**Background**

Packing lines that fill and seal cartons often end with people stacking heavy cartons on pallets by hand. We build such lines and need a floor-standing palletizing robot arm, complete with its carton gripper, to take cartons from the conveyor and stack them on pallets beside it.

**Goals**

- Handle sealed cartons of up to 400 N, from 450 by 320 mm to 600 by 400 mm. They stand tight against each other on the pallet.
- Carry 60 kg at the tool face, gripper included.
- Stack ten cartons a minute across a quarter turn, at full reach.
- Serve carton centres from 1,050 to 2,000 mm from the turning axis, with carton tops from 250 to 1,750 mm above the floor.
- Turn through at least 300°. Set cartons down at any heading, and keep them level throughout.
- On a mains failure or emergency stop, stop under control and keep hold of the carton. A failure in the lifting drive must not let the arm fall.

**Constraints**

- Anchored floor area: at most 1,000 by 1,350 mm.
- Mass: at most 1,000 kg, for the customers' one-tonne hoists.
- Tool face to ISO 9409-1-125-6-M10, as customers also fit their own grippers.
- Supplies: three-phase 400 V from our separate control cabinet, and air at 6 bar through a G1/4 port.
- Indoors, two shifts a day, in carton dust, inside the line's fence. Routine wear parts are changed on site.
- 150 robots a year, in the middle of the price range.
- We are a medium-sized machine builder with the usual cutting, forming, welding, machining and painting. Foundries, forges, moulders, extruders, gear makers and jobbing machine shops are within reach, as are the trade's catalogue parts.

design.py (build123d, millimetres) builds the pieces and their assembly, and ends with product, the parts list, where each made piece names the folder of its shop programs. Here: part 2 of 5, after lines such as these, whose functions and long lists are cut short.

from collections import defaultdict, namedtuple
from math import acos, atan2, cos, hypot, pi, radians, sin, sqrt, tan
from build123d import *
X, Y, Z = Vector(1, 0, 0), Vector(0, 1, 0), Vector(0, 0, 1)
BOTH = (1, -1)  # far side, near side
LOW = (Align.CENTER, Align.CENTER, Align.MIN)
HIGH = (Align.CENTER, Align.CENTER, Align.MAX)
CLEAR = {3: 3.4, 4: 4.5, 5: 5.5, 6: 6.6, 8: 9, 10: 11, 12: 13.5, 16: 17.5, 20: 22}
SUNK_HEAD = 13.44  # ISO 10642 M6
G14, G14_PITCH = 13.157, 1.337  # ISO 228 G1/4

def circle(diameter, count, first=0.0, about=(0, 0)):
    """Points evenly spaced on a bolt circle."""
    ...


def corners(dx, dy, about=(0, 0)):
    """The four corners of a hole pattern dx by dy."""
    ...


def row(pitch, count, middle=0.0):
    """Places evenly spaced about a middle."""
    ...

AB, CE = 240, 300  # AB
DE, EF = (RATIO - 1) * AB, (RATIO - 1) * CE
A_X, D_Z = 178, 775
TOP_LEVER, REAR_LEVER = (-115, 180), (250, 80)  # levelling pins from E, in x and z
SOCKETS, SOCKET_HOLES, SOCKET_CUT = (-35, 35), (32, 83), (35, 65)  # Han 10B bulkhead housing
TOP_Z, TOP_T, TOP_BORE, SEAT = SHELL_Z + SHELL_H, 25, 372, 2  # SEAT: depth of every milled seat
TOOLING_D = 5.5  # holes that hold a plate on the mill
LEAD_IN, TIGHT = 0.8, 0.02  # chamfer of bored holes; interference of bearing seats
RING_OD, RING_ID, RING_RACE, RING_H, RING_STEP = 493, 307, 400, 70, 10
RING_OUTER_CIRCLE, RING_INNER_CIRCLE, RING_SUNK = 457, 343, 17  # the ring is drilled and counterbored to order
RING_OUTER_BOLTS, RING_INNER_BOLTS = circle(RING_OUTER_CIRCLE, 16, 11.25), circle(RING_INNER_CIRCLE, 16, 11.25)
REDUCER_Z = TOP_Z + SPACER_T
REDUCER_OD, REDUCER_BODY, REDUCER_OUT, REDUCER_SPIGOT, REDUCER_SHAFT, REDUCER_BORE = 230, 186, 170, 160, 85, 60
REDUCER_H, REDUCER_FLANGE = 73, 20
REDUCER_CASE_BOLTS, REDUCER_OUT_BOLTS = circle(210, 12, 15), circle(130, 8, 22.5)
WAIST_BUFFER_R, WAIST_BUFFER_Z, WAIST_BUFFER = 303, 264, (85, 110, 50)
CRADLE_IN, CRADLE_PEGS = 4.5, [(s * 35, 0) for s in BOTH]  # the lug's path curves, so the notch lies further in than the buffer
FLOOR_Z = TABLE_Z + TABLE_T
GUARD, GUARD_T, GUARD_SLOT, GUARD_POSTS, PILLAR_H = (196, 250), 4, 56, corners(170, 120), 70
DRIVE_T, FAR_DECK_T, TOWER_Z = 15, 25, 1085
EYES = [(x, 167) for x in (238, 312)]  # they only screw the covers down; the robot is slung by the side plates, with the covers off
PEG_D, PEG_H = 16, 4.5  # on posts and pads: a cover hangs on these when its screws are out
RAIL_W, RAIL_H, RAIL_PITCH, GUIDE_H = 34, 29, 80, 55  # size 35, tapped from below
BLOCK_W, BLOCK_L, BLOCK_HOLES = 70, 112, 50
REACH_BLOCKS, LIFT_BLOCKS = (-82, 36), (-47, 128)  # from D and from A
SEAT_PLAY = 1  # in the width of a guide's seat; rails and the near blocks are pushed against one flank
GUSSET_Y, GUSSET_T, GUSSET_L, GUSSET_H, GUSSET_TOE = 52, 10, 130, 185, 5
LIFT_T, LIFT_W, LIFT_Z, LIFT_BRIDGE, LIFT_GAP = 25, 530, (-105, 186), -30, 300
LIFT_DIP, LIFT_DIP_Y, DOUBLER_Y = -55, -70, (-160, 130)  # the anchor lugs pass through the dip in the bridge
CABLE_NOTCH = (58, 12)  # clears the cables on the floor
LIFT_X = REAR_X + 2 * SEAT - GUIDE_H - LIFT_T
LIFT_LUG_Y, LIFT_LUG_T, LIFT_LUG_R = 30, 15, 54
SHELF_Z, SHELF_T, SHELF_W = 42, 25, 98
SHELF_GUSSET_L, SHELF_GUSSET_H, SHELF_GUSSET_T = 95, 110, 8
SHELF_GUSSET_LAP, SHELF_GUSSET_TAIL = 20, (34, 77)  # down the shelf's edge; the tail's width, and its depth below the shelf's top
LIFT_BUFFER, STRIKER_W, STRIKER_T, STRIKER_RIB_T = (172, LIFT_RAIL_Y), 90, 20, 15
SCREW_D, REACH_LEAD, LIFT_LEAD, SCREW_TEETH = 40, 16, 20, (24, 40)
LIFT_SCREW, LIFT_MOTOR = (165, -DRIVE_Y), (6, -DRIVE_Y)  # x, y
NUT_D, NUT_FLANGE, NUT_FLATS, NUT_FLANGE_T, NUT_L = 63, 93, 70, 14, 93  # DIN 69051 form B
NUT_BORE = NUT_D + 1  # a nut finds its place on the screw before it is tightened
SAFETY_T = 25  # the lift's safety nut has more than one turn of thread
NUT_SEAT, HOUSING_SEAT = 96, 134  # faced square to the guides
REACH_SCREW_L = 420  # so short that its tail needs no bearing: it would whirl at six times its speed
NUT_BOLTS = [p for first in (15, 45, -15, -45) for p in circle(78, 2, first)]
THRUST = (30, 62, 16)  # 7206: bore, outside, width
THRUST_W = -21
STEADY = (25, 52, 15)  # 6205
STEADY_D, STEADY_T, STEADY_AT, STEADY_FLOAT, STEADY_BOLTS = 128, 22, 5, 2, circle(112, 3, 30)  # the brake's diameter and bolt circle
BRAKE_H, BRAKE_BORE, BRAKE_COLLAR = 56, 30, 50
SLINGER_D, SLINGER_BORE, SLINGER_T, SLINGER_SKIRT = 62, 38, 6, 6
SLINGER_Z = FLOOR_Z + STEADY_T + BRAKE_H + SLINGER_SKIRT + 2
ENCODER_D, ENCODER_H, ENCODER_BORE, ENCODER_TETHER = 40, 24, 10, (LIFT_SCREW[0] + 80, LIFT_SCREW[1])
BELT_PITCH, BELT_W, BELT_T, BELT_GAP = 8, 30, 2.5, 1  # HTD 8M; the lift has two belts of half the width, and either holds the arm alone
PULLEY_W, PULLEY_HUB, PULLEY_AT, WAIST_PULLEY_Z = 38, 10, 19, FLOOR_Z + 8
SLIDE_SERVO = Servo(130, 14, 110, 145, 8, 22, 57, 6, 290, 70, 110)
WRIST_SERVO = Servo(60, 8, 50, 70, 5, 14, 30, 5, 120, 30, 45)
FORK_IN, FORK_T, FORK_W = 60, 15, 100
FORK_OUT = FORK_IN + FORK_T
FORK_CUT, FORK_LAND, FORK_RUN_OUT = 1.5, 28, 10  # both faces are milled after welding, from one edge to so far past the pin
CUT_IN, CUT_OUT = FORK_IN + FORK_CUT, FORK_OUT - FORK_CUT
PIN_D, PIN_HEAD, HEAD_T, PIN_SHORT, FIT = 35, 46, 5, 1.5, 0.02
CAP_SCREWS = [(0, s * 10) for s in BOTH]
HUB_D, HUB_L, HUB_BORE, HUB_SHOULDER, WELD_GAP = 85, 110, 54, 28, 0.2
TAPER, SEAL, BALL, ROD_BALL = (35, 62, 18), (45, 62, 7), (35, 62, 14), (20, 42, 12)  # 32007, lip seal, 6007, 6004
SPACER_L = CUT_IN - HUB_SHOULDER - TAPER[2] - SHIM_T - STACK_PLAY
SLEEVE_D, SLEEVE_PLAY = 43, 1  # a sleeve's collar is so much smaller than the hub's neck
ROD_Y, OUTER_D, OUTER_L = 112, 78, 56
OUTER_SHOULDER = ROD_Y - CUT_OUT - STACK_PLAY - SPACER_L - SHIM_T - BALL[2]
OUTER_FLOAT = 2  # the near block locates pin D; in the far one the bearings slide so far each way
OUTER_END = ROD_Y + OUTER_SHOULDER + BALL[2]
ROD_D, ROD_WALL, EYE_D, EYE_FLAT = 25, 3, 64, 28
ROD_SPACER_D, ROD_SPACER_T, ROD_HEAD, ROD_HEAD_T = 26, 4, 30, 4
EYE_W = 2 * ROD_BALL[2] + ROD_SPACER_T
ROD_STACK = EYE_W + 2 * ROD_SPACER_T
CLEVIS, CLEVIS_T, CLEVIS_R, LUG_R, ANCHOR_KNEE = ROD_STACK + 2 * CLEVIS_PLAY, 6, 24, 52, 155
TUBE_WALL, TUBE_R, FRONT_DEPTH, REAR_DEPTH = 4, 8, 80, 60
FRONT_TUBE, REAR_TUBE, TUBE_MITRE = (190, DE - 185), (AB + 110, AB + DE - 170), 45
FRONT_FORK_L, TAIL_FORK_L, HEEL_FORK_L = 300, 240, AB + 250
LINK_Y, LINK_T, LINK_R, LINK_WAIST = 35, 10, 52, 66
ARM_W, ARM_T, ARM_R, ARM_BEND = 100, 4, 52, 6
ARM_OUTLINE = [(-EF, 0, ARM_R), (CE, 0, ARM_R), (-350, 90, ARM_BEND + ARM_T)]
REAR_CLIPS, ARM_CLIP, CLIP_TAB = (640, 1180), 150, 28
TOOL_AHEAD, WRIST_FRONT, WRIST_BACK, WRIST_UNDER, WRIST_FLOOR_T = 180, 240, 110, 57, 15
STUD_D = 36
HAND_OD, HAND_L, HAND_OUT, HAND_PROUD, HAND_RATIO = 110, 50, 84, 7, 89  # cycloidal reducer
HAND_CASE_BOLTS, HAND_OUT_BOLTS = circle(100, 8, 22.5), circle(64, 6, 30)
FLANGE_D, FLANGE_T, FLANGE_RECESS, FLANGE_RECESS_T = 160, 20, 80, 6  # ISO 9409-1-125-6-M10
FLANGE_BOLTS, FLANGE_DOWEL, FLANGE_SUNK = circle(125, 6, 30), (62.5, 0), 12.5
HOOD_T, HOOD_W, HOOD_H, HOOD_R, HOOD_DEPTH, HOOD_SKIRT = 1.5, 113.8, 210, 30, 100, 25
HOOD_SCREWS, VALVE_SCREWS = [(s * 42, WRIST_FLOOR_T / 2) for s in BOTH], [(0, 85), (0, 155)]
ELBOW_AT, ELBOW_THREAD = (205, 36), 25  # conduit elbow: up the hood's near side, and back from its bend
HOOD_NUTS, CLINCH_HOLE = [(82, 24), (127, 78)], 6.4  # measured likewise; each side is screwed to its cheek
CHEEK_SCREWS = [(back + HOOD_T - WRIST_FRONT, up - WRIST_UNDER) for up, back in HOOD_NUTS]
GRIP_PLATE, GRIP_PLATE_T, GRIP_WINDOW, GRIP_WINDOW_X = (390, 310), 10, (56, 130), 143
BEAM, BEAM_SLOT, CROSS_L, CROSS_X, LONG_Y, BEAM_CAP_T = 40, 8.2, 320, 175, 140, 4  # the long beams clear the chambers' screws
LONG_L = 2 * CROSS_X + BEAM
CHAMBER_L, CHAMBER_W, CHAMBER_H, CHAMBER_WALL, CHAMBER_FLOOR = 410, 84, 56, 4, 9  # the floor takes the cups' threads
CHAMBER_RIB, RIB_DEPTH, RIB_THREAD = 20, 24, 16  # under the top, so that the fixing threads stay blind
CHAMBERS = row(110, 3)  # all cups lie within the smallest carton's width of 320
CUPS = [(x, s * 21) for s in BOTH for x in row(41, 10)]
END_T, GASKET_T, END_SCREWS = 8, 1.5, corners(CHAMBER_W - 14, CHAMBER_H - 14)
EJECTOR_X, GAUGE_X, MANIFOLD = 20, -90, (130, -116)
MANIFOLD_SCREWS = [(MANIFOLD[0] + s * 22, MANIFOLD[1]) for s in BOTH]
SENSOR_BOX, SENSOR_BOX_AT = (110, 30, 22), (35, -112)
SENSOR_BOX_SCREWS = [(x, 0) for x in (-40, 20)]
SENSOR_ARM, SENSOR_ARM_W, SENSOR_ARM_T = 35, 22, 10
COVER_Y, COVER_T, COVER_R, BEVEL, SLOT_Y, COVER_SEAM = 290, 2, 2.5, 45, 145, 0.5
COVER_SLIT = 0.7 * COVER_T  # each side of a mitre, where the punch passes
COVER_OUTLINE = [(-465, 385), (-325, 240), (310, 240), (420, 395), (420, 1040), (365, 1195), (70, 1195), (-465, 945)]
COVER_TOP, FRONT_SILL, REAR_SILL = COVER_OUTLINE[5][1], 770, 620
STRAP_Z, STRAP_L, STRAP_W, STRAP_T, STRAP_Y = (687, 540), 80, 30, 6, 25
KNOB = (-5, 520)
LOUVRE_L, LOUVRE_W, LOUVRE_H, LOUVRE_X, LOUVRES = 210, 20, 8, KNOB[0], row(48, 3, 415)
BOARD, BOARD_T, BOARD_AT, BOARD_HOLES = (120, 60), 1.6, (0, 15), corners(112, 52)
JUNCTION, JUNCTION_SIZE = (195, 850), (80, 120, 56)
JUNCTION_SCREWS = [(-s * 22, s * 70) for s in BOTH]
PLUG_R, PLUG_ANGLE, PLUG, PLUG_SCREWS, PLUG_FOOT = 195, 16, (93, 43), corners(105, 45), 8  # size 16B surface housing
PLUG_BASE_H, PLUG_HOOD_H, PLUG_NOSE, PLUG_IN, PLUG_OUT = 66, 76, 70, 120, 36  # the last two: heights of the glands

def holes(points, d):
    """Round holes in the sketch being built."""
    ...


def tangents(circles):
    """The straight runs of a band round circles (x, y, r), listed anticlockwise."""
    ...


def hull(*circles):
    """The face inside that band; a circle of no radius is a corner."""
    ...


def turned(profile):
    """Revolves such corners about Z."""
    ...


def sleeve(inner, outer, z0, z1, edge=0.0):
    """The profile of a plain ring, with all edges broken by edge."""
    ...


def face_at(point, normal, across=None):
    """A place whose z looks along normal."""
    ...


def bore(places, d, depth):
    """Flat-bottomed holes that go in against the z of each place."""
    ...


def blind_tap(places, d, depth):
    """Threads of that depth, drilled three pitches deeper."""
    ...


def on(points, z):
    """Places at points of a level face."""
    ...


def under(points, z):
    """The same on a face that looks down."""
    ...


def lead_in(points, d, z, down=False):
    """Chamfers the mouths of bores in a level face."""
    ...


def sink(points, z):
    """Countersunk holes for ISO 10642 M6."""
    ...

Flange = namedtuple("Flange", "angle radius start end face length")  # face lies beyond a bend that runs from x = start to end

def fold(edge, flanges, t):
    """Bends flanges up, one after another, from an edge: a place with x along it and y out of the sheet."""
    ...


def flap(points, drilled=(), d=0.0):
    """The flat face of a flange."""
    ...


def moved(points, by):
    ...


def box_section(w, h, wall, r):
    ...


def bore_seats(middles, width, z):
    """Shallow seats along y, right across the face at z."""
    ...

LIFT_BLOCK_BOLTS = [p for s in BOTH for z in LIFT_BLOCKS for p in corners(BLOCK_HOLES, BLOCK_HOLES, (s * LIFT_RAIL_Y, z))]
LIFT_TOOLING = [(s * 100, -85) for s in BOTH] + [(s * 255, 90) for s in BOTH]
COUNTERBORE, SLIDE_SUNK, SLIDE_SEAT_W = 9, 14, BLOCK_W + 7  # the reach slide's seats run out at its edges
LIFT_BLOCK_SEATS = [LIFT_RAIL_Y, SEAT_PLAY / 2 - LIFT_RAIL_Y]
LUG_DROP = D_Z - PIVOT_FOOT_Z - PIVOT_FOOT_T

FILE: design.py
def make_anchor_lug():
    """Its arm anchors the rear levelling rod, and is cranked to pass over the lift plate."""
    knee = (ANCHOR_KNEE, REAR_LEVER[1], CLEVIS_R)
    with BuildPart() as part:
        with BuildSketch() as outline:
            add(hull((-55, -LUG_DROP, 0), (80, -LUG_DROP, 0), knee, (0, 0, LUG_R)))
            add(hull(knee, (*REAR_LEVER, CLEVIS_R)))
            fillet(outline.vertices().sort_by_distance((ANCHOR_KNEE, REAR_LEVER[1] - CLEVIS_R))[0], 15)
            holes([(0, 0)], OUTER_D + WELD_GAP)
            holes([REAR_LEVER], ROD_BALL[0])
        extrude(amount=CLEVIS_T)
    return part.part


def cable_notch():
    with Locations((0, LIFT_Z[0])):
        RectangleRounded(CABLE_NOTCH[0], 2 * CABLE_NOTCH[1], 5, mode=Mode.SUBTRACT)


def make_lift_plate():
    """Drawn in y and z from pin A; the rear upright swings between its wings."""
    low, high = LIFT_Z
    with BuildPart() as part:
        with BuildSketch():
            with Locations((0, (low + high) / 2)):
                RectangleRounded(LIFT_W, high - low, 5)
            with Locations((0, high)):
                RectangleRounded(LIFT_GAP, 2 * (high - LIFT_BRIDGE), 20, mode=Mode.SUBTRACT)
            with Locations((-LIFT_GAP / 2, high)):
                RectangleRounded(LIFT_GAP / 2 + LIFT_DIP_Y, 2 * (high - LIFT_DIP), 20, align=(Align.MIN, Align.CENTER), mode=Mode.SUBTRACT)
            cable_notch()
            holes(LIFT_BLOCK_BOLTS, CLEAR[8])
            holes(LIFT_TOOLING, TOOLING_D)
        extrude(amount=LIFT_T)
        bore(under(LIFT_BLOCK_BOLTS, 0), 14, COUNTERBORE)  # the heads pass the screw's brake
        bore_seats(LIFT_BLOCK_SEATS, BLOCK_W + SEAT_PLAY, LIFT_T)
    return part.part


def make_bridge_doubler():
    """Welded behind the lift plate's bridge, it makes up for the dip."""
    with BuildPart() as part:
        with BuildSketch():
            with Locations((sum(DOUBLER_Y) / 2, (LIFT_Z[0] + LIFT_DIP) / 2)):
                RectangleRounded(DOUBLER_Y[1] - DOUBLER_Y[0], LIFT_DIP - LIFT_Z[0], 5)
            cable_notch()
        extrude(amount=LIFT_T)
    return part.part


def make_lift_lug():
    back = LIFT_X - A_X
    with BuildPart() as part:
        with BuildSketch():
            add(hull((back - 20, LIFT_Z[0] + 5, 0), (back, LIFT_Z[0] + 5, 0), (back, LIFT_BRIDGE, 0), (0, 0, LIFT_LUG_R)))
            holes([(0, 0)], HUB_D + WELD_GAP)
        extrude(amount=LIFT_LUG_T)
    return part.part


def make_nut_shelf():
    """Its origin lies on the lift screw."""
    back = LIFT_X - LIFT_SCREW[0]
    with BuildPart() as part:
        with BuildSketch() as outline:
            Polygon((-SHELF_W / 2, -SHELF_W / 2), (back, -SHELF_W / 2), (back, SHELF_W / 2), (-SHELF_W / 2, SHELF_W / 2), align=None)
            fillet(outline.vertices().group_by(Axis.X)[0], 20)
            holes([(0, 0)], NUT_BORE)
            holes(NUT_BOLTS, 8)
        extrude(amount=SHELF_T)
        bore(on([(0, 0)], SHELF_T), NUT_SEAT, SEAT)
        lead_in([(0, 0)], NUT_BORE, SHELF_T - SEAT)
    return part.part


def make_shelf_gusset():
    """Two tie the nut shelf's edges to the lift plate, their tails clear of pin A; the origin lies where the shelf's top meets the plate."""
    width, depth = SHELF_GUSSET_TAIL
    with BuildPart() as part:
        with BuildSketch():
            Polygon((0, -depth), (0, SHELF_GUSSET_H), (-GUSSET_TOE, SHELF_GUSSET_H), (-SHELF_GUSSET_L, 0), (-SHELF_GUSSET_L, -SHELF_GUSSET_LAP),
                    (-width, -SHELF_GUSSET_LAP), (-GUSSET_TOE, -depth), align=None)
        extrude(amount=SHELF_GUSSET_T)
    return part.part


STRIKER_L = LIFT_X - LIFT_BUFFER[0] + STRIKER_W / 2


def make_buffer_striker():
    """Its origin lies on the axis of the lift buffers."""
    with BuildPart() as part:
        with BuildSketch() as outline:
            with Locations((-STRIKER_W / 2, 0)):
                Rectangle(STRIKER_L, STRIKER_W, align=(Align.MIN, Align.CENTER))
            fillet(outline.vertices().group_by(Axis.X)[0], 20)
        extrude(amount=STRIKER_T)
    return part.part


def make_striker_rib():
    """Its origin is pin A, which goes in through it; it stands between the two strikers, in line with the buffers."""
    with BuildPart() as part:
        with BuildSketch():
            with Locations((LIFT_X - A_X, sum(LIFT_BLOCKS) / 2)):
                Rectangle(STRIKER_L - 5, LIFT_BLOCKS[1] - LIFT_BLOCKS[0] - STRIKER_T, align=(Align.MAX, Align.CENTER))
            holes([(0, 0)], PIN_HEAD + 4)
        extrude(amount=STRIKER_RIB_T)
    return part.part


# ---------------------------------------------------------------- Pivots

def twin_seat(outside, length, seat, shoulder, neck):
    """The profile of a hub with a bearing seat at each end."""
    end = length / 2
    return [(seat, -end, 1), (outside, -end, 1), (outside, end, 1), (seat, end, 1), (seat, shoulder), (neck, shoulder), (neck, -shoulder), (seat, -shoulder)]


Hub = namedtuple("Hub", "outside length seat shoulder neck")
PIVOT_HUB = Hub(HUB_D, HUB_L, TAPER[1] - TIGHT, HUB_SHOULDER, HUB_BORE)
OUTER_HUB = Hub(OUTER_D, OUTER_L, BALL[1] - TIGHT, OUTER_SHOULDER, HUB_BORE + 2)
FLOATING_HUB = OUTER_HUB._replace(seat=BALL[1] + FIT, shoulder=OUTER_SHOULDER - OUTER_FLOAT)
ROD_EYE = Hub(EYE_D, EYE_W, ROD_BALL[1] - TIGHT, ROD_SPACER_T / 2, ROD_BALL[1] - 5)


def make_pivot_hub():
    with BuildPart() as part:
        turned(twin_seat(*PIVOT_HUB))
        bore([face_at(X * HUB_D / 2, X)], 6, HUB_D / 2)  # grease nipple
    return part.part


def make_outer_hub():
    with BuildPart() as part:
        turned(twin_seat(*OUTER_HUB))
    return part.part


def make_floating_hub():
    with BuildPart() as part:
        turned(twin_seat(*FLOATING_HUB))
    return part.part


def make_rod_eye():
    with BuildPart() as part:
        turned(twin_seat(*ROD_EYE))
        with Locations((EYE_FLAT + EYE_D / 2, 0)):
            Box(EYE_D, EYE_D, EYE_D, mode=Mode.SUBTRACT)
    return part.part


def ring(inner, outer, length, edge=0.0):
    with BuildPart() as part:
        turned(sleeve(inner, outer, 0, length, edge))
    return part.part


def collared_sleeve(hub, collar_l):
    """The collar keeps it in the middle of the hub's neck until the pin comes."""
    end, collar = hub.shoulder, hub.neck - SLEEVE_PLAY
    with BuildPart() as part:
        turned([(PIN_D + 0.2, -end, 1), (SLEEVE_D, -end, 0.3), (SLEEVE_D, -collar_l / 2), (collar, -collar_l / 2, 0.5),
                (collar, collar_l / 2, 0.5), (SLEEVE_D, collar_l / 2), (SLEEVE_D, end, 0.3), (PIN_D + 0.2, end, 1)])
    return part.part


def make_preload_sleeve():
    """Faced to suit its hub, which sets the bearings' preload."""
    return collared_sleeve(PIVOT_HUB, 16)


def make_outer_sleeve():
    """Faced to suit its hub, so that the pin's clamp goes through the inner rings alone."""
    return collared_sleeve(OUTER_HUB, 14)


def make_seal_spacer():
    """Spacers that no seal centres go in on a short dummy pin, which the real one pushes out."""
    return ring(PIN_D + 0.1, SEAL[0], SPACER_L, 0.8)


def make_rod_spacer():
    return ring(ROD_BALL[0] + 0.1, ROD_SPACER_D, ROD_SPACER_T, 0.3)


def pin_profile(d, head, head_t, grip):
    """A little shorter than its grip, so that the cap clamps the inner rings."""
    end = PIN_SHORT - grip
    return [(0, end), (d - FIT, end, 1), (d - FIT, 0), (head, 0), (head, head_t, 1), (0, head_t)]


def headed_pin(d, head, head_t, grip, screws):
    with BuildPart() as part:
        turned(pin_profile(d, head, head_t, grip))
        blind_tap(under(screws, PIN_SHORT - grip), 6, 13)
    return part.part


def make_fork_pin():
    return headed_pin(PIN_D, PIN_HEAD, HEAD_T, 2 * CUT_OUT, CAP_SCREWS)


def make_elbow_pin():
    return headed_pin(PIN_D, PIN_HEAD, HEAD_T, CUT_OUT + OUTER_END, CAP_SCREWS)


def make_reach_pin():
    return headed_pin(PIN_D, PIN_HEAD, HEAD_T, 2 * OUTER_END, CAP_SCREWS)


def make_rod_pin():
    return headed_pin(ROD_BALL[0], ROD_HEAD, ROD_HEAD_T, CLEVIS + 2 * CLEVIS_T, [(0, 0)])


def cap_profile(d):
    return [(0, 0), (d, 0, 0.3), (d, HEAD_T, 1), (0, HEAD_T)]


def end_cap(d, screws):
    with BuildPart() as part:
        turned(cap_profile(d))
        sink(screws, HEAD_T)
    return part.part


def make_pin_cap():
    return end_cap(PIN_HEAD, CAP_SCREWS)


def make_rod_cap():
    return end_cap(ROD_HEAD, [(0, 0)])


# ---------------------------------------------------------------- Links

def upright_tube(depth, span, clips=()):
    """Along x from the lower pin, y to the front; the top is mitred to clear the forearm."""
    start, end = span
    with BuildPart() as part:
        extrude(Plane.YZ.offset(start) * box_section(depth, 2 * FORK_IN, TUBE_WALL, TUBE_R), end - start + depth)
        split(bisect_by=Plane((end, 0, 0), z_dir=(cos(radians(TUBE_MITRE)), sin(radians(TUBE_MITRE)), 0)), keep=Keep.BOTTOM)
        if clips:
            bore([face_at((x, -depth / 2, -CLIP_TAB), -Y) for x in clips], 4, TUBE_WALL)
    return part.part


def make_front_tube():
    return upright_tube(FRONT_DEPTH, FRONT_TUBE)


def make_rear_tube():
    return upright_tube(REAR_DEPTH, REAR_TUBE, REAR_CLIPS)


def fork_lands(spans, turn=0):
    """Mills both faces of a fork over those spans of x, with the side of a cutter that comes from +y; turn: about z."""
    side = Plane(Rot(0, 0, turn) * Location(Plane.XZ.offset(FORK_LAND)))
    with BuildSketch(side) as section:
        for start, end in spans:
            with Locations(*[((start + end) / 2, z) for z in (FORK_CUT - FORK_RUN_OUT, FORK_T - FORK_CUT + FORK_RUN_OUT)]):
                SlotCenterToCenter(end - start, 2 * FORK_RUN_OUT)
    extrude(section.sketch, -FORK_W, mode=Mode.SUBTRACT)


def land_spans(pins):
    """The land of the first pin runs out at the fork's end, where its stack comes in."""
    return [(x - (FORK_LAND if x else FORK_W / 2 + 2), x + FORK_LAND) for x in pins]


def fork_plate(length, pins):
    with BuildPart() as part:
        with BuildSketch():
            add(hull((0, 0, FORK_W / 2), (length - 5, 5 - FORK_W / 2, 5), (length - 5, FORK_W / 2 - 5, 5)))
            holes([(x, 0) for x in pins], PIN_D)
        extrude(amount=FORK_T)
        fork_lands(land_spans(pins))
        lead_in([(x, 0) for x in pins], PIN_D, FORK_CUT, down=True)
    return part.part


def make_front_fork():
    return fork_plate(FRONT_FORK_L, [0])


def make_tail_fork():
    return fork_plate(TAIL_FORK_L, [0])


def make_heel_fork():
    return fork_plate(HEEL_FORK_L, [0, AB])


def make_link_web():
    with BuildPart() as part:
        with BuildSketch() as outline:
            with Locations((0, 0), (CE, 0)):
                Circle(LINK_R)
            Rectangle(CE, LINK_WAIST, align=(Align.MIN, Align.CENTER))
            fillet(outline.vertices().filter_by(lambda v: abs(abs(v.Y) - LINK_WAIST / 2) < 1e-3), 30)
            holes([(0, 0), (CE, 0)], HUB_D + WELD_GAP)
        extrude(amount=LINK_T)
    return part.part


def make_forearm_web():
    """Its origin is the elbow, and x points to the tail."""
    with BuildPart() as part:
        with BuildSketch():
            add(hull(*ARM_OUTLINE))
            holes([(-EF, 0), (0, 0), (CE, 0)], HUB_D + WELD_GAP)
        extrude(amount=ARM_T)
    return part.part


STRIP_W = ARM_W - 2 * ARM_T
_, ARM_BACK, ARM_SLOPE = tangents(ARM_OUTLINE)
ARM_CLIP_HOLE = (CLIP_TAB, ARM_CLIP - (ARM_BACK[1] - ARM_BACK[0]).length)


def make_forearm_bottom():
    with BuildPart() as part:
        with BuildSketch():
            with Locations(((CE - EF) / 2, 0)):
                Rectangle(CE + EF, STRIP_W)
            holes([(0, 0)], 24)  # reaches the elbow's grease nipple
        extrude(amount=ARM_T)
    return part.part


def forearm_top_blank():
    """The run from the tail to the hump, and the slope that is bent from it."""
    back, slope = ARM_BACK[1] - ARM_BACK[0], ARM_SLOPE[1] - ARM_SLOPE[0]
    half = STRIP_W / 2
    base = flap([(-half, -back.length), (half, -back.length), (half, 0), (-half, 0)], [ARM_CLIP_HOLE], 4)
    face = flap([(-half, 0), (half, 0), (half, slope.length), (-half, slope.length)])
    return base, [(Pos(), [Flange(back.get_angle(slope), ARM_BEND, -half, half, face, slope.length)])]


def folded(blank, t):
    base, edges = blank
    with BuildPart() as part:
        extrude(base, t, dir=Z)
        for edge, flanges in edges:
            fold(edge, flanges, t)
    return part.part


def make_forearm_top():
    return folded(forearm_top_blank(), ARM_T)


def make_elbow_triangle():
    with BuildPart() as part:
        with BuildSketch():
            add(hull((0, 0, LUG_R), (*REAR_LEVER, CLEVIS_R), (*TOP_LEVER, CLEVIS_R)))
            add(hull((10, 68, 10), (130, 72, 8), (-48, 128, 8)), mode=Mode.SUBTRACT)
            holes([(0, 0)], OUTER_D + WELD_GAP)
            holes([REAR_LEVER, TOP_LEVER], ROD_BALL[0])
        extrude(amount=CLEVIS_T)
    return part.part


def make_top_rod():
    return ring(ROD_D - 2 * ROD_WALL, ROD_D, EF - 2 * EYE_FLAT)


def make_rear_rod():
    return ring(ROD_D - 2 * ROD_WALL, ROD_D, DE - 2 * EYE_FLAT)


# ---------------------------------------------------------------- Wrist

def make_wrist_cheek():
    """Its origin is pin F."""
    with BuildPart() as part:
        with BuildSketch():
            add(hull((-WRIST_FRONT, -WRIST_UNDER, 0), (-WRIST_BACK, -WRIST_UNDER, 0), (0, 0, FORK_W / 2), (*TOP_LEVER, 28), (20 - WRIST_FRONT, 40, 20)))
            holes([(0, 0)], PIN_D)
            holes([TOP_LEVER], STUD_D + WELD_GAP)
            holes(CHEEK_SCREWS, CLEAR[5])
        extrude(amount=FORK_T)
        fork_lands([(-FORK_LAND, FORK_LAND)], -90)
        lead_in([(0, 0)], PIN_D, FORK_CUT, down=True)
    return part.part


def make_wrist_floor():
    """One bore centres the motor above and the reducer below."""
    front = TOOL_AHEAD - WRIST_FRONT
    with BuildPart() as part:
        with BuildSketch():
            with Locations((front, 0)):
                Rectangle(WRIST_FRONT - WRIST_BACK, 2 * FORK_IN, align=(Align.MIN, Align.CENTER))
            holes([(0, 0)], WRIST_SERVO.spigot)
            holes(circle(WRIST_SERVO.circle, 4, 45), 5)
            holes(HAND_CASE_BOLTS, CLEAR[5])
        extrude(amount=WRIST_FLOOR_T)
        lead_in([(0, 0)], WRIST_SERVO.spigot, WRIST_FLOOR_T)
        blind_tap([face_at((front, y, z), -X) for y, z in HOOD_SCREWS], 5, 10)
    return part.part


STUD_BACK, STUD_END = FORK_OUT + ROD_Y - ROD_STACK / 2 + 5, ROD_STACK - PIN_SHORT
STUD_PROFILE = [(0, -STUD_BACK), (STUD_D, -STUD_BACK, 1), (STUD_D, 0, 1), (ROD_BALL[0] - FIT, 0), (ROD_BALL[0] - FIT, STUD_END, 1), (0, STUD_END)]


def make_wrist_stud():
    """Ties the cheeks together, and its journal carries the top rod."""
    with BuildPart() as part:
        turned(STUD_PROFILE)
        blind_tap([Pos(0, 0, STUD_END)], 6, 13)
    return part.part


def hood_blank():
    """The front, with a rounded top and two sides bent back from it."""
    half, deep = HOOD_W / 2, HOOD_DEPTH - HOOD_T
    base = flap([(-half, 0), (half, 0), (half, HOOD_H), (-half, HOOD_H)], HOOD_SCREWS + VALVE_SCREWS, CLEAR[5])
    roof = flap([(-half, 0), (half, 0), (half, HOOD_DEPTH - HOOD_R), (-half, HOOD_DEPTH - HOOD_R)])
    edges = [(Pos(0, HOOD_H), [Flange(90, HOOD_R, -half, half, roof, HOOD_DEPTH - HOOD_R)])]
    for s in BOTH:
        low, high, top = s * HOOD_SKIRT, s * (HOOD_H - 3), s * (HOOD_H + HOOD_R)
        outline = [(low, 0, 0), (high, 0, 0), (top - s * HOOD_R, HOOD_R + 2, HOOD_R), (top, deep, 0), (low, deep, 0)]
        with BuildSketch() as side:
            add(hull(*outline[::s]))
            holes([(s * up, back) for up, back in HOOD_NUTS], CLINCH_HOLE)
            if s > 0:
                holes([ELBOW_AT], ELBOW_THREAD + 0.5)
        edges.append((Pos(-s * half, 0) * Rot(0, 0, s * 90), [Flange(90, HOOD_T, min(low, high), max(low, high), side.sketch, deep)]))
    return base, edges


def make_wrist_hood():
    return folded(hood_blank(), HOOD_T)


def make_tool_flange():
    """The tool face lies on z = 0 and looks down."""
    seat = HAND_OUT + 0.04
    with BuildPart() as part:
        turned([(24, FLANGE_RECESS_T), (FLANGE_RECESS, FLANGE_RECESS_T), (FLANGE_RECESS, 0, 0.5), (FLANGE_D, 0, 1), (FLANGE_D, FLANGE_T, 3),
                (seat, FLANGE_T, 0.3), (seat, FLANGE_T - SEAT), (24, FLANGE_T - SEAT)])
        bore(on(FLANGE_BOLTS, FLANGE_T), 10, FLANGE_T)
        bore(on([FLANGE_DOWEL], FLANGE_T), 10.02, FLANGE_T)
        bore(on(HAND_OUT_BOLTS, FLANGE_T), CLEAR[6], FLANGE_T)
        bore(under(HAND_OUT_BOLTS, 0), 11, FLANGE_SUNK)
    return part.part


# ---------------------------------------------------------------- Gripper

def make_gripper_plate():
    with BuildPart() as part:
        with BuildSketch():
            RectangleRounded(*GRIP_PLATE, 10)
            holes([(0, 0)], FLANGE_RECESS - 10)
            holes(FLANGE_BOLTS, CLEAR[10])
            holes([FLANGE_DOWEL], 10 - TIGHT)
            holes(corners(2 * CROSS_X, 2 * LONG_Y), CLEAR[8])
            holes(MANIFOLD_SCREWS + moved(SENSOR_BOX_SCREWS, SENSOR_BOX_AT), 5)
            with Locations(*[(s * GRIP_WINDOW_X, 0) for s in BOTH]):
                RectangleRounded(*GRIP_WINDOW, 10, mode=Mode.SUBTRACT)
        extrude(amount=GRIP_PLATE_T)
        lead_in([(0, 0)], FLANGE_RECESS - 10, GRIP_PLATE_T)
    return part.part


def make_centring_ring():
    """Pressed into the gripper plate; its collar enters the tool flange."""
    seat, collar = FLANGE_RECESS - 10 + 0.06, FLANGE_RECESS - 0.04
    with BuildPart() as part:
        turned([(FLANGE_RECESS - 20, -8), (seat, -8, 0.5), (seat, 0), (collar, 0), (collar, FLANGE_RECESS_T - 1, 0.5), (FLANGE_RECESS - 20, FLANGE_RECESS_T - 1)])
    return part.part


def make_sensor_arm():
    """Screwed under a cross beam, between two chambers."""
    with BuildPart() as part:
        with BuildSketch():
            add(hull((0, 0, SENSOR_ARM_W / 2), (SENSOR_ARM, 0, SENSOR_ARM_W / 2)))
            holes([(0, 0)], CLEAR[8])
            holes([(SENSOR_ARM, 0)], 12)
        extrude(amount=SENSOR_ARM_T)
    return part.part


BEAM_LIP, BEAM_CORE, BEAM_BORE = 4, 8, 6.8

BEAM_GROOVE = [(BEAM / 2, -BEAM_SLOT / 2), (BEAM / 2 - BEAM_LIP, -BEAM_SLOT / 2), (BEAM / 2 - BEAM_LIP, -10), (BEAM / 2 - BEAM_LIP - 3, -10), (BEAM_CORE, -5),
               (BEAM_CORE, 5), (BEAM / 2 - BEAM_LIP - 3, 10), (BEAM / 2 - BEAM_LIP, 10), (BEAM / 2 - BEAM_LIP, BEAM_SLOT / 2), (BEAM / 2, BEAM_SLOT / 2)]


def beam_section():
    """40 x 40 profile with slots of 8."""
    with BuildSketch() as section:
        Rectangle(BEAM, BEAM)
        chamfer(section.vertices(), 2)
        with PolarLocations(0, 4):
            Polygon(*BEAM_GROOVE, align=None, mode=Mode.SUBTRACT)
        holes([(0, 0)], BEAM_BORE)
    return section.sketch


def beam(length, drilled):
    """Along z, drilled across in y."""
    with BuildPart() as part:
        extrude(beam_section(), length / 2, both=True)
        bore([face_at((0, BEAM / 2, z), Y) for z in drilled], CLEAR[8], BEAM)
    return part.part


def make_long_beam():
    return beam(LONG_L, [s * CROSS_X for s in BOTH])


def make_cross_beam():
    return beam(CROSS_L, CHAMBERS)


def chamber_section():
    side, roof, floor = CHAMBER_W / 2 - CHAMBER_WALL, CHAMBER_H / 2 - CHAMBER_WALL, CHAMBER_FLOOR - CHAMBER_H / 2
    half = [(side - 8, floor), (side, floor + 8), (side, roof - 13), (side - 13, roof)]  # the corners take the end screws
    with BuildSketch() as section:
        Rectangle(CHAMBER_W, CHAMBER_H)
        chamfer(section.vertices(), 2)
        Polygon(*half, *[(-y, z) for y, z in reversed(half)], align=None, mode=Mode.SUBTRACT)
        with BuildSketch() as rib:
            with Locations((0, (CHAMBER_H - RIB_DEPTH) / 2)):
                Rectangle(CHAMBER_RIB, RIB_DEPTH)
            chamfer(rib.vertices().group_by(Axis.Y)[0], 2)
    return section.sketch


def make_vacuum_chamber():
    """An extrusion along x, with the cups' threads below."""
    top = CHAMBER_H / 2
    with BuildPart() as part:
        extrude(Plane.YZ * chamber_section(), CHAMBER_L / 2, both=True)
        bore(under(CUPS, -top), G14, CHAMBER_FLOOR)
        bore(on([(EJECTOR_X, 0), (GAUGE_X, 0)], top), G14, RIB_DEPTH)
        blind_tap(on([(s * CROSS_X, 0) for s in BOTH], top), 8, RIB_THREAD)
        blind_tap([face_at((s * CHAMBER_L / 2, y, z), X * s) for s in BOTH for y, z in END_SCREWS], 5, 12)
    return part.part


def make_chamber_end():
    with BuildPart() as part:
        with BuildSketch():
            RectangleRounded(CHAMBER_W, CHAMBER_H, 3)
            holes(END_SCREWS, CLEAR[5])
        extrude(amount=END_T)
    return part.part


def make_chamber_gasket():
    with BuildPart() as part:
        with BuildSketch():
            add(chamber_section())
            holes(END_SCREWS, CLEAR[5])
        extrude(amount=GASKET_T)
    return part.part


# ---------------------------------------------------------------- Covers and board

def cover_blank(hand):
    """The side face, with a bevel and a band bent from each edge. hand: 1 for the far half, -1 for the near one."""
    setback = (COVER_R + COVER_T) * tan(radians(22.5))
    bevel_l = BEVEL * sqrt(2) - 2 * setback
    heel = COVER_R * sin(pi / 4)
    to_slot, to_seam = (COVER_Y - y - BEVEL - setback for y in (SLOT_Y, COVER_SEAM))
    points = [Vector(hand * x, z) for x, z in COVER_OUTLINE]
    count, outline, edges = len(points), [], []
    for k in range(count):
        before, p, q, after = (points[(k + i) % count] for i in (-1, 0, 1, 2))
        if hand < 0:
            before, p, q, after = after, q, p, before
        along = (q - p).normalized()
        out = along.cross(Z)
        edge = Location(Plane((p + q) / 2 - out * (BEVEL + setback), x_dir=-along, z_dir=Z))
        mitres = [tan(radians((a - b).get_angle(b - c)) / 2) for a, b, c in ((p, q, after), (before, p, q))]

        def ends(reach):
            """Where the mitres cut a flange that stands this far out from the side face's edge."""
            return [s * ((q - p).length / 2 - (BEVEL + setback - reach) * m - COVER_SLIT) for s, m in zip((-1, 1), mitres)]

        def local(x, z):
            return Plane(edge).to_local_coords(Vector(hand * x, z)).X

        (a0, a1), (b0, b1) = ends(0), ends(heel + bevel_l * cos(pi / 4))
        outline.append((edge * Pos(a1 + COVER_SLIT if hand > 0 else a0 - COVER_SLIT, 0)).position)
        if k == 1:  # the bottom stays open, and passes over the stop lug
            continue
        if k == 2:  # the rear band stops level with the side's lower edge
            b0, b1 = sorted((hand * ((q - p).length / 2 - (BEVEL + setback) / abs(along.Y)), b0 if hand > 0 else b1))
        bevel = flap([(a0, 0), (a1, 0), (b1, bevel_l), (b0, bevel_l)])
        if k in (3, 7):  # rear and front: the halves meet below the slot
            x, sill, strap = (COVER_OUTLINE[k][0], *((REAR_SILL, STRAP_Z[1]) if k == 3 else (FRONT_SILL, STRAP_Z[0])))
            step = local(x, sill)
            low, high = (b0, b1) if local(x, strap) < step else (b1, b0)
            band = flap([(low, 0), (high, 0), (high, to_slot), (step, to_slot), (step, to_seam), (low, to_seam)],
                        [(local(x, strap), to_seam + COVER_SEAM - STRAP_Y)], CLEAR[6])
        else:
            deep = to_seam if k in (0, 2) else to_slot
            eyes = [(local(x, COVER_TOP), to_slot + SLOT_Y - y) for x, y in EYES if k == 5]
            band = flap([(b0, 0), (b1, 0), (b1, deep), (b0, deep)], eyes, PEG_D + 1)
        edges.append((edge, [Flange(45, COVER_R, a0, a1, bevel, bevel_l), Flange(45, COVER_R, b0, b1, band, 0)]))
    with BuildSketch() as side:
        Polygon(*outline[::hand], align=None)
        holes([(hand * KNOB[0], KNOB[1])], PEG_D + 3)
    return side.sketch, edges


def louvre(x, y, z):
    """A hood that hangs under the face at z and opens to -y."""
    half, low = LOUVRE_L / 2, y - LOUVRE_W / 2
    with BuildPart() as hood:
        with BuildSketch(Plane.YZ.offset(x)):
            Polygon((low, z + COVER_T), (low + LOUVRE_W, z + COVER_T), (low + LOUVRE_W, z), (low, z - LOUVRE_H), align=None)
        extrude(amount=half, both=True)
        for s in BOTH:
            split(bisect_by=Plane((x + s * half, 0, z), z_dir=(s, 0, -1)), keep=Keep.BOTTOM)
    return hood.part


def cover(hand):
    with BuildPart() as part:
        add(folded(cover_blank(hand), COVER_T))
        for y in LOUVRES:
            add(louvre(hand * LOUVRE_X, y, 0))
            add(louvre(hand * LOUVRE_X, y, COVER_T), mode=Mode.SUBTRACT)
    return part.part


def make_far_cover():
    return cover(1)


def make_near_cover():
    return cover(-1)


def make_cover_strap():
    with BuildPart() as part:
        with BuildSketch():
            RectangleRounded(STRAP_L, STRAP_W, 5)
            holes([(s * STRAP_Y, 0) for s in BOTH], 6)
        extrude(amount=STRAP_T)
    return part.part


def make_junction_board():
    with BuildPart() as part:
        with BuildSketch():
            Rectangle(*BOARD)
            holes(BOARD_HOLES, 3.2)
        extrude(amount=BOARD_T)
    return part.part


# ---------------------------------------------------------------- Bought parts, modelled to their catalogue sizes
# The insides of motors, reducers, brake, valve, switches, plugs and terminal boxes, and the ball tracks of screws and rails, are left out

HEAD = {4: 7, 5: 8.5, 6: 10, 8: 13, 10: 16, 12: 18, 16: 24}
KEY = {3: 2, 4: 3, 5: 4, 6: 5, 8: 6, 10: 8, 12: 10, 16: 14}


def hexagon(flats, z0, z1, mode=Mode.ADD):
    with BuildSketch(Plane.XY.offset(z0)) as section:
        RegularPolygon(flats / 2, 6, major_radius=False)
    extrude(section.sketch, z1 - z0, mode=mode)


def rod(d, z0, z1, mode=Mode.ADD):
    with Locations((0, 0, z0)):
        Cylinder(d / 2, z1 - z0, align=LOW, mode=mode)


def key_top(shaft, width):
    return shaft / 2 + width / 2 - 0.5


def key(shaft, width, z0, z1, mode=Mode.ADD):
    """A DIN 6885 key on +x, or its way in a hub."""
    headroom = 0.2 if mode == Mode.SUBTRACT else 0
    with Locations((shaft / 2 - width / 2, 0, z0)):
        Box(width - 0.5 + headroom, width, z1 - z0, align=(Align.MIN, Align.CENTER, Align.MIN), mode=mode)


def make_cap_screw(d, length):
    with BuildPart() as part:
        turned([(0, -length), (d, -length, 0.6), (d, 0), (HEAD[d], 0), (HEAD[d], d, d / 10), (0, d)])
        hexagon(KEY[d], 0.45 * d, d, Mode.SUBTRACT)
    return part.part


def make_countersunk_screw():
    with BuildPart() as part:
        turned([(0, -16), (6, -16, 0.6), (6, -3.72), (SUNK_HEAD, 0), (0, 0)])
        hexagon(4, -2.6, 0, Mode.SUBTRACT)
    return part.part


def make_button_screw(d, length, head):
    with BuildPart() as part:
        turned([(0, -length), (d, -length, d / 10), (d, 0), (head, 0), (head, 0.15 * d), (0.75 * head, 0.42 * d), (0.45 * head, 0.55 * d), (0, 0.55 * d)])
        hexagon(0.6 * d, 0.2 * d, d, Mode.SUBTRACT)
    return part.part


def make_set_screw(d, length):
    with BuildPart() as part:
        turned([(0, -length), (d, -length, d / 10), (d, 0), (0, 0)])
        hexagon(d / 2, -d / 2, 0, Mode.SUBTRACT)
    return part.part


def make_hex_bolt(d, length, flats, high):
    with BuildPart() as part:
        rod(d, -length, 0)
        hexagon(flats, 0, high)
    return part.part


def make_clinch_nut():
    with BuildPart() as part:
        turned([(5, -0.9), (CLINCH_HOLE, -0.9), (CLINCH_HOLE, 0), (8.7, 0), (8.7, 2), (5, 2)])
    return part.part


def make_jack_screw():
    with BuildPart() as part:
        turned([(0, -120), (20, -120, 0.6), (20, 0), (0, 0)])
        hexagon(10, -12, 0, Mode.SUBTRACT)
    return part.part


def make_nut(d, flats, high):
    with BuildPart() as part:
        hexagon(flats, 0, high)
        rod(d, 0, high, Mode.SUBTRACT)
    return part.part


def make_dowel(d, length):
    with BuildPart() as part:
        turned([(0, 0), (d, 0, d / 10), (d, length, d / 10), (0, length)])
    return part.part


def make_bearing_ring(size, outer, taper=0, ridge=0):
    """One ring, with its share of the rolling elements."""
    d, big, width = size
    part_at = d + 0.32 * (big - d) if big < 60 else (d + big) / 2
    balls = [(part_at, 0.3 * width), (part_at + ridge, width / 2), (part_at, 0.7 * width)] if ridge else []
    race = [(part_at - taper, 0), *balls, (part_at + 2 * taper, width)]
    with BuildPart() as part:
        if outer:
            turned([(big, 0, 0.3), (big, width, 0.3), *[(v + 0.1, z) for v, z in reversed(race)]])
        else:
            turned([(d, 0), *race, (d, width)])
    return part.part


def make_lip_seal():
    d, big, width = SEAL
    with BuildPart() as part:
        turned([(d, 1), (d + 4, 1), (d + 4, 4), (big - 4, 4), (big - 4, 0), (big, 0), (big, width), (d, width)])
    return part.part


def make_grease_nipple():
    with BuildPart() as part:
        turned([(0, -5.5), (6, -5.5), (6, 3), (4.5, 4), (4.5, 6), (6.5, 8), (4, 10), (0, 10)])
        hexagon(7, 0, 3)
    return part.part


RACE = [(RING_RACE, 26), (RING_RACE + 14, 35), (RING_RACE, 44)]


def make_slewing_outer():
    high = RING_H - RING_STEP
    with BuildPart() as part:
        turned([(RING_RACE + 2, 0), (RING_OD, 0, 1), (RING_OD, high, 1), (RING_RACE + 2, high), *[(d + 2, z) for d, z in RACE[::-1]]])
        bore(on(RING_OUTER_BOLTS, high), CLEAR[16], high)
        bore(on(RING_OUTER_BOLTS, high), 26, RING_SUNK)
    return part.part


def make_slewing_inner():
    with BuildPart() as part:
        turned([(RING_ID, RING_STEP, 1), (RING_RACE - 2, RING_STEP), (RING_RACE - 2, RACE[0][1] - 2.5), *[(d + 1.8, z) for d, z in RACE[1:2]],
                (RING_RACE - 2, RACE[2][1] + 2.5), (RING_RACE - 2, RING_H), (RING_ID, RING_H, 1)])
        bore(on(RING_INNER_BOLTS, RING_H), CLEAR[16], RING_H)
        bore(under(RING_INNER_BOLTS, RING_STEP), 26, RING_SUNK)
    return part.part


REDUCER_CORE = REDUCER_H - REDUCER_FLANGE
REDUCER_TOP = WAIST_PULLEY_Z + PULLEY_W + PULLEY_HUB - REDUCER_Z
REDUCER_TUBE = REDUCER_BORE + 6


def make_reducer_output():
    """The slow flange, with the fixed tube that guards the cables."""
    with BuildPart() as part:
        turned([(REDUCER_BORE, 0, 1), (REDUCER_OUT, 0, 0.5), (REDUCER_OUT, 30), (REDUCER_OUT + 6, 33), (REDUCER_OUT, 36), (REDUCER_OUT, REDUCER_CORE),
                (REDUCER_TUBE, REDUCER_CORE), (REDUCER_TUBE, REDUCER_TOP + 5), (REDUCER_BORE, REDUCER_TOP + 5, 1)])
        bore(under(REDUCER_OUT_BOLTS, 0), 12, 24)
    return part.part


def make_reducer_case():
    room, shaft = REDUCER_OUT + 0.1, REDUCER_SHAFT + 0.1
    with BuildPart() as part:
        turned([(room, 12), (REDUCER_BODY, 12, 1), (REDUCER_BODY, REDUCER_CORE), (REDUCER_OD, REDUCER_CORE), (REDUCER_OD, REDUCER_H),
                (REDUCER_SPIGOT, REDUCER_H), (REDUCER_SPIGOT, REDUCER_H + 16, 1), (shaft, REDUCER_H + 16), (shaft, REDUCER_CORE + 10.1),
                (shaft + 16, REDUCER_CORE + 10.1), (shaft + 16, REDUCER_CORE + 0.1), (room, REDUCER_CORE + 0.1), (room, 36), (room + 6, 33), (room, 30)])
        bore(on(REDUCER_CASE_BOLTS, REDUCER_H), CLEAR[10], REDUCER_FLANGE)
    return part.part


def make_reducer_input():
    with BuildPart() as part:
        turned([(REDUCER_TUBE + 1, REDUCER_CORE + 0.1), (REDUCER_SHAFT + 16, REDUCER_CORE + 0.1), (REDUCER_SHAFT + 16, REDUCER_CORE + 10), (REDUCER_SHAFT, REDUCER_CORE + 10),
                (REDUCER_SHAFT, REDUCER_TOP, 1), (REDUCER_TUBE + 1, REDUCER_TOP)])
        key(REDUCER_SHAFT, 8, REDUCER_TOP - 42, REDUCER_TOP - 2)
    return part.part


def make_hand_case():
    """The wrist reducer's case; z = 0 bears on the wrist's floor."""
    room = HAND_OUT + 0.1
    with BuildPart() as part:
        turned([(26.1, 3), (WRIST_SERVO.spigot - FIT, 3, 0.5), (WRIST_SERVO.spigot - FIT, 0), (HAND_OD, 0, 1), (HAND_OD, -HAND_L, 2), (room, -HAND_L),
                (room, -40), (room + 4, -38), (room, -36), (room, -24.9), (34, -24.9), (34, -16.9), (26.1, -16.9)])
        bore(on(HAND_CASE_BOLTS, 0), 5, 14)
    return part.part


def make_hand_output():
    face = -HAND_L - HAND_PROUD
    with BuildPart() as part:
        turned([(0, face), (HAND_OUT, face, 0.5), (HAND_OUT, -40), (HAND_OUT + 4, -38), (HAND_OUT, -36), (HAND_OUT, -25), (0, -25)])
        bore(under(HAND_OUT_BOLTS, face), 6, 15)
    return part.part


def make_hand_input():
    m = WRIST_SERVO
    with BuildPart() as part:
        turned([(0, -24.9), (33, -24.9), (33, -17), (26, -17), (26, 3), (m.shaft, 3), (m.shaft, -17), (0, -17)])
        key(m.shaft, m.key, -17, 3, Mode.SUBTRACT)
    return part.part


def servo_plugs(m):
    """Middles of the power and the encoder plug, and their size."""
    size = m.flange / 5
    return [Vector(m.flange / 2 + size / 2, s * 0.6 * size, -z * m.length) for s, z in ((1, 0.6), (-1, 0.72))], size


def make_servo_case(m):
    """The flange lies on z = 0; the encoder, and the brake if it has one, are under the round cap."""
    plugs, size = servo_plugs(m)
    with BuildPart() as part:
        with BuildSketch():
            RectangleRounded(m.flange, m.flange, m.flange / 16)
            holes(circle(m.circle, 4, 45), CLEAR[m.screw])
        extrude(amount=-m.flange_t)
        with BuildSketch() as frame:
            Rectangle(m.flange, m.flange)
            chamfer(frame.vertices(), m.flange - (m.circle - HEAD[m.screw] - 4) / sqrt(2))
        extrude(amount=-0.84 * m.length)
        turned([(0, -m.length), (0.8 * m.flange, -m.length, 4), (0.8 * m.flange, -m.flange_t), (m.spigot - FIT, -m.flange_t), (m.spigot - FIT, 3), (0, 3)])
        bore(on(circle(m.circle, 4, 45), 0), CLEAR[m.screw], m.flange_t)
        with Locations(*plugs):
            Box(size, size, 1.5 * size)
        rod(m.shaft + 0.06, -m.rotor_l - 50, 3, Mode.SUBTRACT)
        rod(m.rotor_d + 1, -m.rotor_l - 25.05, -24.95, Mode.SUBTRACT)
    return part.part


def make_servo_rotor(m):
    with BuildPart() as part:
        turned([(0, -m.rotor_l - 48), (m.shaft, -m.rotor_l - 48), (m.shaft, -m.rotor_l - 25), (m.rotor_d, -m.rotor_l - 25), (m.rotor_d, -25),
                (m.shaft, -25), (m.shaft, m.shaft_l, 0.5), (0, m.shaft_l)])
        key(m.shaft, m.key, 7, m.shaft_l - 2)
    return part.part


def pulley_d(teeth):
    return teeth * BELT_PITCH / pi - 1.37


SET_SCREW_Z = PULLEY_W + PULLEY_HUB / 2


def make_pulley(teeth, shaft, key_w, hub, flanges=2, drilled=()):
    """HTD 8M for a 30 mm belt, with a keyway and a set screw over it. The large ones are open on the hub's side, where the belt slides on."""
    d, rim = pulley_d(teeth), 2.5
    with BuildPart() as part:
        with BuildSketch(Plane.XY.offset(rim)):
            Circle(d / 2)
            holes(circle(d - 1.6, teeth), 5)
        extrude(amount=PULLEY_W - flanges * rim)
        for z in (0, PULLEY_W - rim)[:flanges]:
            rod(d + 7, z, z + rim)
        rod(hub, PULLEY_W, PULLEY_W + PULLEY_HUB)
        rod(shaft, 0, PULLEY_W + PULLEY_HUB, Mode.SUBTRACT)
        key(shaft, key_w, 0, PULLEY_W + PULLEY_HUB, Mode.SUBTRACT)
        bore([face_at((hub / 2, 0, SET_SCREW_Z), X)], 6, hub / 2 - key_top(shaft, key_w))
        if drilled:
            bore(on(drilled, PULLEY_W), CLEAR[6], PULLEY_W)
    return part.part


def make_belt(teeth, centres, width=BELT_W):
    """From the small pulley at the origin to the large one on +x."""
    small, large = (pulley_d(n) / 2 for n in teeth)  # its teeth are left out
    with BuildPart() as part:
        with BuildSketch(Plane.XY.offset((PULLEY_W - width) / 2)):
            add(hull((0, 0, small + BELT_T), (centres, 0, large + BELT_T)))
            add(hull((0, 0, small), (centres, 0, large)), mode=Mode.SUBTRACT)
        extrude(amount=width)
    return part.part


ENCODER_W = SEAT + PILLAR_H


def ball_screw(tail):
    """z is w; tail: the corners from the far end to where the track begins."""
    top, seat = PULLEY_AT + PULLEY_W + PULLEY_HUB, SLIDE_SERVO.shaft
    turned([*tail, (SCREW_D, THRUST_W), (THRUST[0], THRUST_W), (THRUST[0], PULLEY_AT, 1), (seat, PULLEY_AT), (seat, top, 1), (0, top)])
    key(seat, SLIDE_SERVO.key, PULLEY_AT + 3, top - 2)


def make_reach_screw():
    with BuildPart() as part:
        ball_screw([(0, -REACH_SCREW_L), (SCREW_D, -REACH_SCREW_L, 3)])
    return part.part


def make_lift_screw():
    """It has seats for the steady bearing, the brake, the slinger and the encoder."""
    steady, track = (z + SEAT - TOWER_Z for z in (FLOOR_Z + STEADY_AT + STEADY[2], SLINGER_Z + SLINGER_T))
    end, step = steady - STEADY[2] + 1, steady + 62
    with BuildPart() as part:
        ball_screw([(0, end), (STEADY[0], end, 1), (STEADY[0], steady), (BRAKE_BORE, steady), (BRAKE_BORE, step),
                    (SLINGER_BORE, step, 1), (SLINGER_BORE, track), (SCREW_D, track)])
        key(BRAKE_BORE, 8, steady + 10, steady + 44)
        rod(ENCODER_BORE, PULLEY_AT, ENCODER_W + ENCODER_H - 6)
    return part.part


def make_encoder_case():
    """Rides on its own shaft; a leaf tether keeps it from turning."""
    tether = ENCODER_TETHER[0] - LIFT_SCREW[0]
    with BuildPart() as part:
        with BuildSketch():
            add(hull((0, 0, ENCODER_D / 2), (tether, 0, 7)))
            holes([(0, 0)], 16.1)
            holes([(tether, 0)], CLEAR[6])
        extrude(amount=1)
        turned([(16.1, 0), (ENCODER_D, 0), (ENCODER_D, ENCODER_H, 1), (0, ENCODER_H), (0, ENCODER_H - 3), (16.1, ENCODER_H - 3),
                (16.1, 12.05), (24.1, 12.05), (24.1, 7.95), (16.1, 7.95)])
    return part.part


ENCODER_COLLAR = 22
ENCODER_SCREW = face_at((-ENCODER_COLLAR / 2, 0, -2.7), -X)


def make_encoder_shaft():
    """Hollow, with a set screw in its collar."""
    with BuildPart() as part:
        turned([(ENCODER_BORE, -5), (ENCODER_COLLAR, -5, 0.5), (ENCODER_COLLAR, -0.5), (16, -0.5), (16, 8), (24, 8), (24, 12), (16, 12),
                (16, ENCODER_H - 4), (ENCODER_BORE, ENCODER_H - 4)])
        bore([ENCODER_SCREW], 3, ENCODER_COLLAR / 2)
    return part.part


def make_ball_nut():
    with BuildPart() as part:
        with BuildSketch():
            Circle(NUT_FLANGE / 2)
            Rectangle(NUT_FLANGE, NUT_FLATS, mode=Mode.INTERSECT)
            holes(NUT_BOLTS, CLEAR[8])
        extrude(amount=NUT_FLANGE_T)
        rod(NUT_D, NUT_FLANGE_T - NUT_L, 0)
        rod(SCREW_D + 0.06, -NUT_L, NUT_L, Mode.SUBTRACT)
    return part.part


def make_safety_nut():
    """Its thread, left out here, runs free in the ball track and bears on it only if the balls fail."""
    with BuildPart() as part:
        with BuildSketch():
            Circle(NUT_FLANGE / 2)
            Rectangle(NUT_FLANGE, NUT_FLATS, mode=Mode.INTERSECT)
            holes([(0, 0)], SCREW_D + 1)
            holes(NUT_BOLTS, CLEAR[8])
        extrude(amount=SAFETY_T)
    return part.part


def make_locknut():
    with BuildPart() as part:
        turned([(THRUST[0], 0), (45, 0, 2), (45, 7, 0.5), (THRUST[0], 7)])
        with PolarLocations(22.5, 4):
            Box(4, 5, 20, mode=Mode.SUBTRACT)
    return part.part


def make_brake_magnet():
    with BuildPart() as part:
        turned([(45, 0), (STEADY_D, 0), (STEADY_D, BRAKE_H, 1), (BRAKE_COLLAR, BRAKE_H), (BRAKE_COLLAR, BRAKE_H + 6), (45, BRAKE_H + 6),
                (45, 16), (101, 16), (101, 8), (45, 8)])
        bore(on(STEADY_BOLTS, BRAKE_H), CLEAR[6], BRAKE_H)
    return part.part


def make_brake_disc():
    with BuildPart() as part:
        turned([(BRAKE_BORE, 4), (44, 4), (44, 8.05), (100, 8.05), (100, 15.95), (44, 15.95), (44, BRAKE_H - 4), (BRAKE_BORE, BRAKE_H - 4)])
        key(BRAKE_BORE, 8, 0, BRAKE_H, Mode.SUBTRACT)
    return part.part


def rail_section(play=0.0):
    half = [(RAIL_W / 2, 0), (RAIL_W / 2, 10), (RAIL_W / 2 - 4, 14), (RAIL_W / 2 - 4, 19), (RAIL_W / 2, 23), (RAIL_W / 2, RAIL_H + play)]
    return flap([(y + play, z) for y, z in half] + [(-y - play, z) for y, z in reversed(half)])


def make_rail(length, drilled):
    with BuildPart() as part:
        extrude(Plane.YZ * rail_section(), length / 2, both=True)
        bore(under([(x, 0) for x in drilled], 0), 8, 17)
    return part.part


def make_rail_block():
    with BuildPart() as part:
        with Locations((0, 0, GUIDE_H)):
            Box(BLOCK_L - 32, BLOCK_W, GUIDE_H - 7.5, align=HIGH)
        with Locations((0, 0, GUIDE_H - 3)):
            Box(BLOCK_L, BLOCK_W - 2, GUIDE_H - 10.5, align=HIGH)
        extrude(Plane.YZ * rail_section(0.04), BLOCK_L, both=True, mode=Mode.SUBTRACT)
        bore(on(corners(BLOCK_HOLES, BLOCK_HOLES), GUIDE_H), 8, 12)
    return part.part


def make_buffer(d, length):
    with BuildPart() as part:
        turned([(0, -DRIVE_T), (12, -DRIVE_T, 0.6), (12, 0), (d, 0, 8), (d, length, 8), (0, length)])
    return part.part


def make_waist_buffer():
    """It slides on the four screws that enter its two holes."""
    with BuildPart() as part:
        Box(*WAIST_BUFFER)
        fillet(part.edges().filter_by(Axis.Y), 4)
        bore([face_at((x, WAIST_BUFFER[1] / 2, z), Y) for x, z in CRADLE_PEGS], 8.1, WAIST_BUFFER[1])
    return part.part


def make_barrel_sensor(length):
    with BuildPart() as part:
        turned([(0, 0), (12, 0, 0.6), (12, length, 1.5), (0, length)])
    return part.part


def make_socket():
    with BuildPart() as part:
        with BuildSketch():
            RectangleRounded(43, 93, 4)
            holes(corners(*SOCKET_HOLES), CLEAR[4])
        extrude(amount=4)
        with BuildSketch():
            RectangleRounded(43, 73, 4)
        extrude(amount=28)
        with Locations((0, 0, 28)):
            Box(SOCKET_CUT[0], SOCKET_CUT[1], 14, align=HIGH, mode=Mode.SUBTRACT)
        Box(SOCKET_CUT[0] - 2, SOCKET_CUT[1] - 3, 12, align=HIGH)
    return part.part


def make_air_inlet():
    with BuildPart() as part:
        turned(sleeve(8, G14, -12, 30))
        hexagon(19, 0, 10)
        rod(8, 0, 10, Mode.SUBTRACT)
    return part.part


def make_air_plug():
    with BuildPart() as part:
        turned([(0, 0), (18, 0), (18, 15), (30, 20), (30, 70, 2), (0, 70)])
    return part.part


def make_junction_box():
    """Stands on two feet, clear of the rail screws; the conduit leaves by the neck."""
    w, length, high = JUNCTION_SIZE
    with BuildPart() as part:
        with BuildSketch(Plane.XY.offset(10)):
            RectangleRounded(w, length, 8)
        extrude(amount=high)
        with Locations(*[(0, s * (length / 2 + 6)) for s in BOTH]):
            Box(w - 20, 28, 14, align=LOW)
        bore(on(JUNCTION_SCREWS, 14), CLEAR[6], 14)
        with Locations(face_at((-17, -length / 2, 42), -Y)):
            Cylinder(20, 25, align=LOW)
    return part.part


PLUG_LEVERS = 50
PLUG_PINS = [face_at((x, 0, 10), Y) for x in row(PLUG_LEVERS, 2)]


def plug_gland(side, z):
    """The gland at one end of a waist plug."""
    with Locations(face_at((side * PLUG_NOSE, 0, z), X * side)):
        Cylinder(18, PLUG_NOSE - PLUG[0] / 2, align=HIGH)
        Cylinder(22, 11, align=HIGH)


def make_waist_socket():
    """The lines leave it along +x; its two levers hook over the hood's pins."""
    length, w = PLUG
    with BuildPart() as part:
        with BuildSketch():
            RectangleRounded(117, 57, 5)
            holes(PLUG_SCREWS, CLEAR[5])
        extrude(amount=PLUG_FOOT)
        Box(length, w, PLUG_BASE_H, align=LOW)
        with Locations(*on(corners(PLUG_LEVERS, w + 4), PLUG_BASE_H)):
            Box(16, 4, 36)
        with Locations(*within(Pos(0, 0, PLUG_BASE_H), PLUG_PINS)):
            Cylinder(2.5, w + 8, mode=Mode.SUBTRACT)
        with Locations((0, 0, PLUG_BASE_H)):
            Box(length - 10, w - 8, 14, align=HIGH, mode=Mode.SUBTRACT)
        plug_gland(1, PLUG_OUT)
    return part.part


def make_waist_plug():
    length, w = PLUG
    with BuildPart() as part:
        Box(length, w, PLUG_HOOD_H, align=LOW)
        fillet(part.edges().filter_by(Axis.Y).group_by(Axis.Z)[-1].sort_by(Axis.X)[-1], 25)
        Box(length - 10.2, w - 8.2, 13, align=HIGH)
        with Locations(*PLUG_PINS):
            Cylinder(2.5, w + 10)
        plug_gland(-1, PLUG_IN - PLUG_BASE_H)
    return part.part
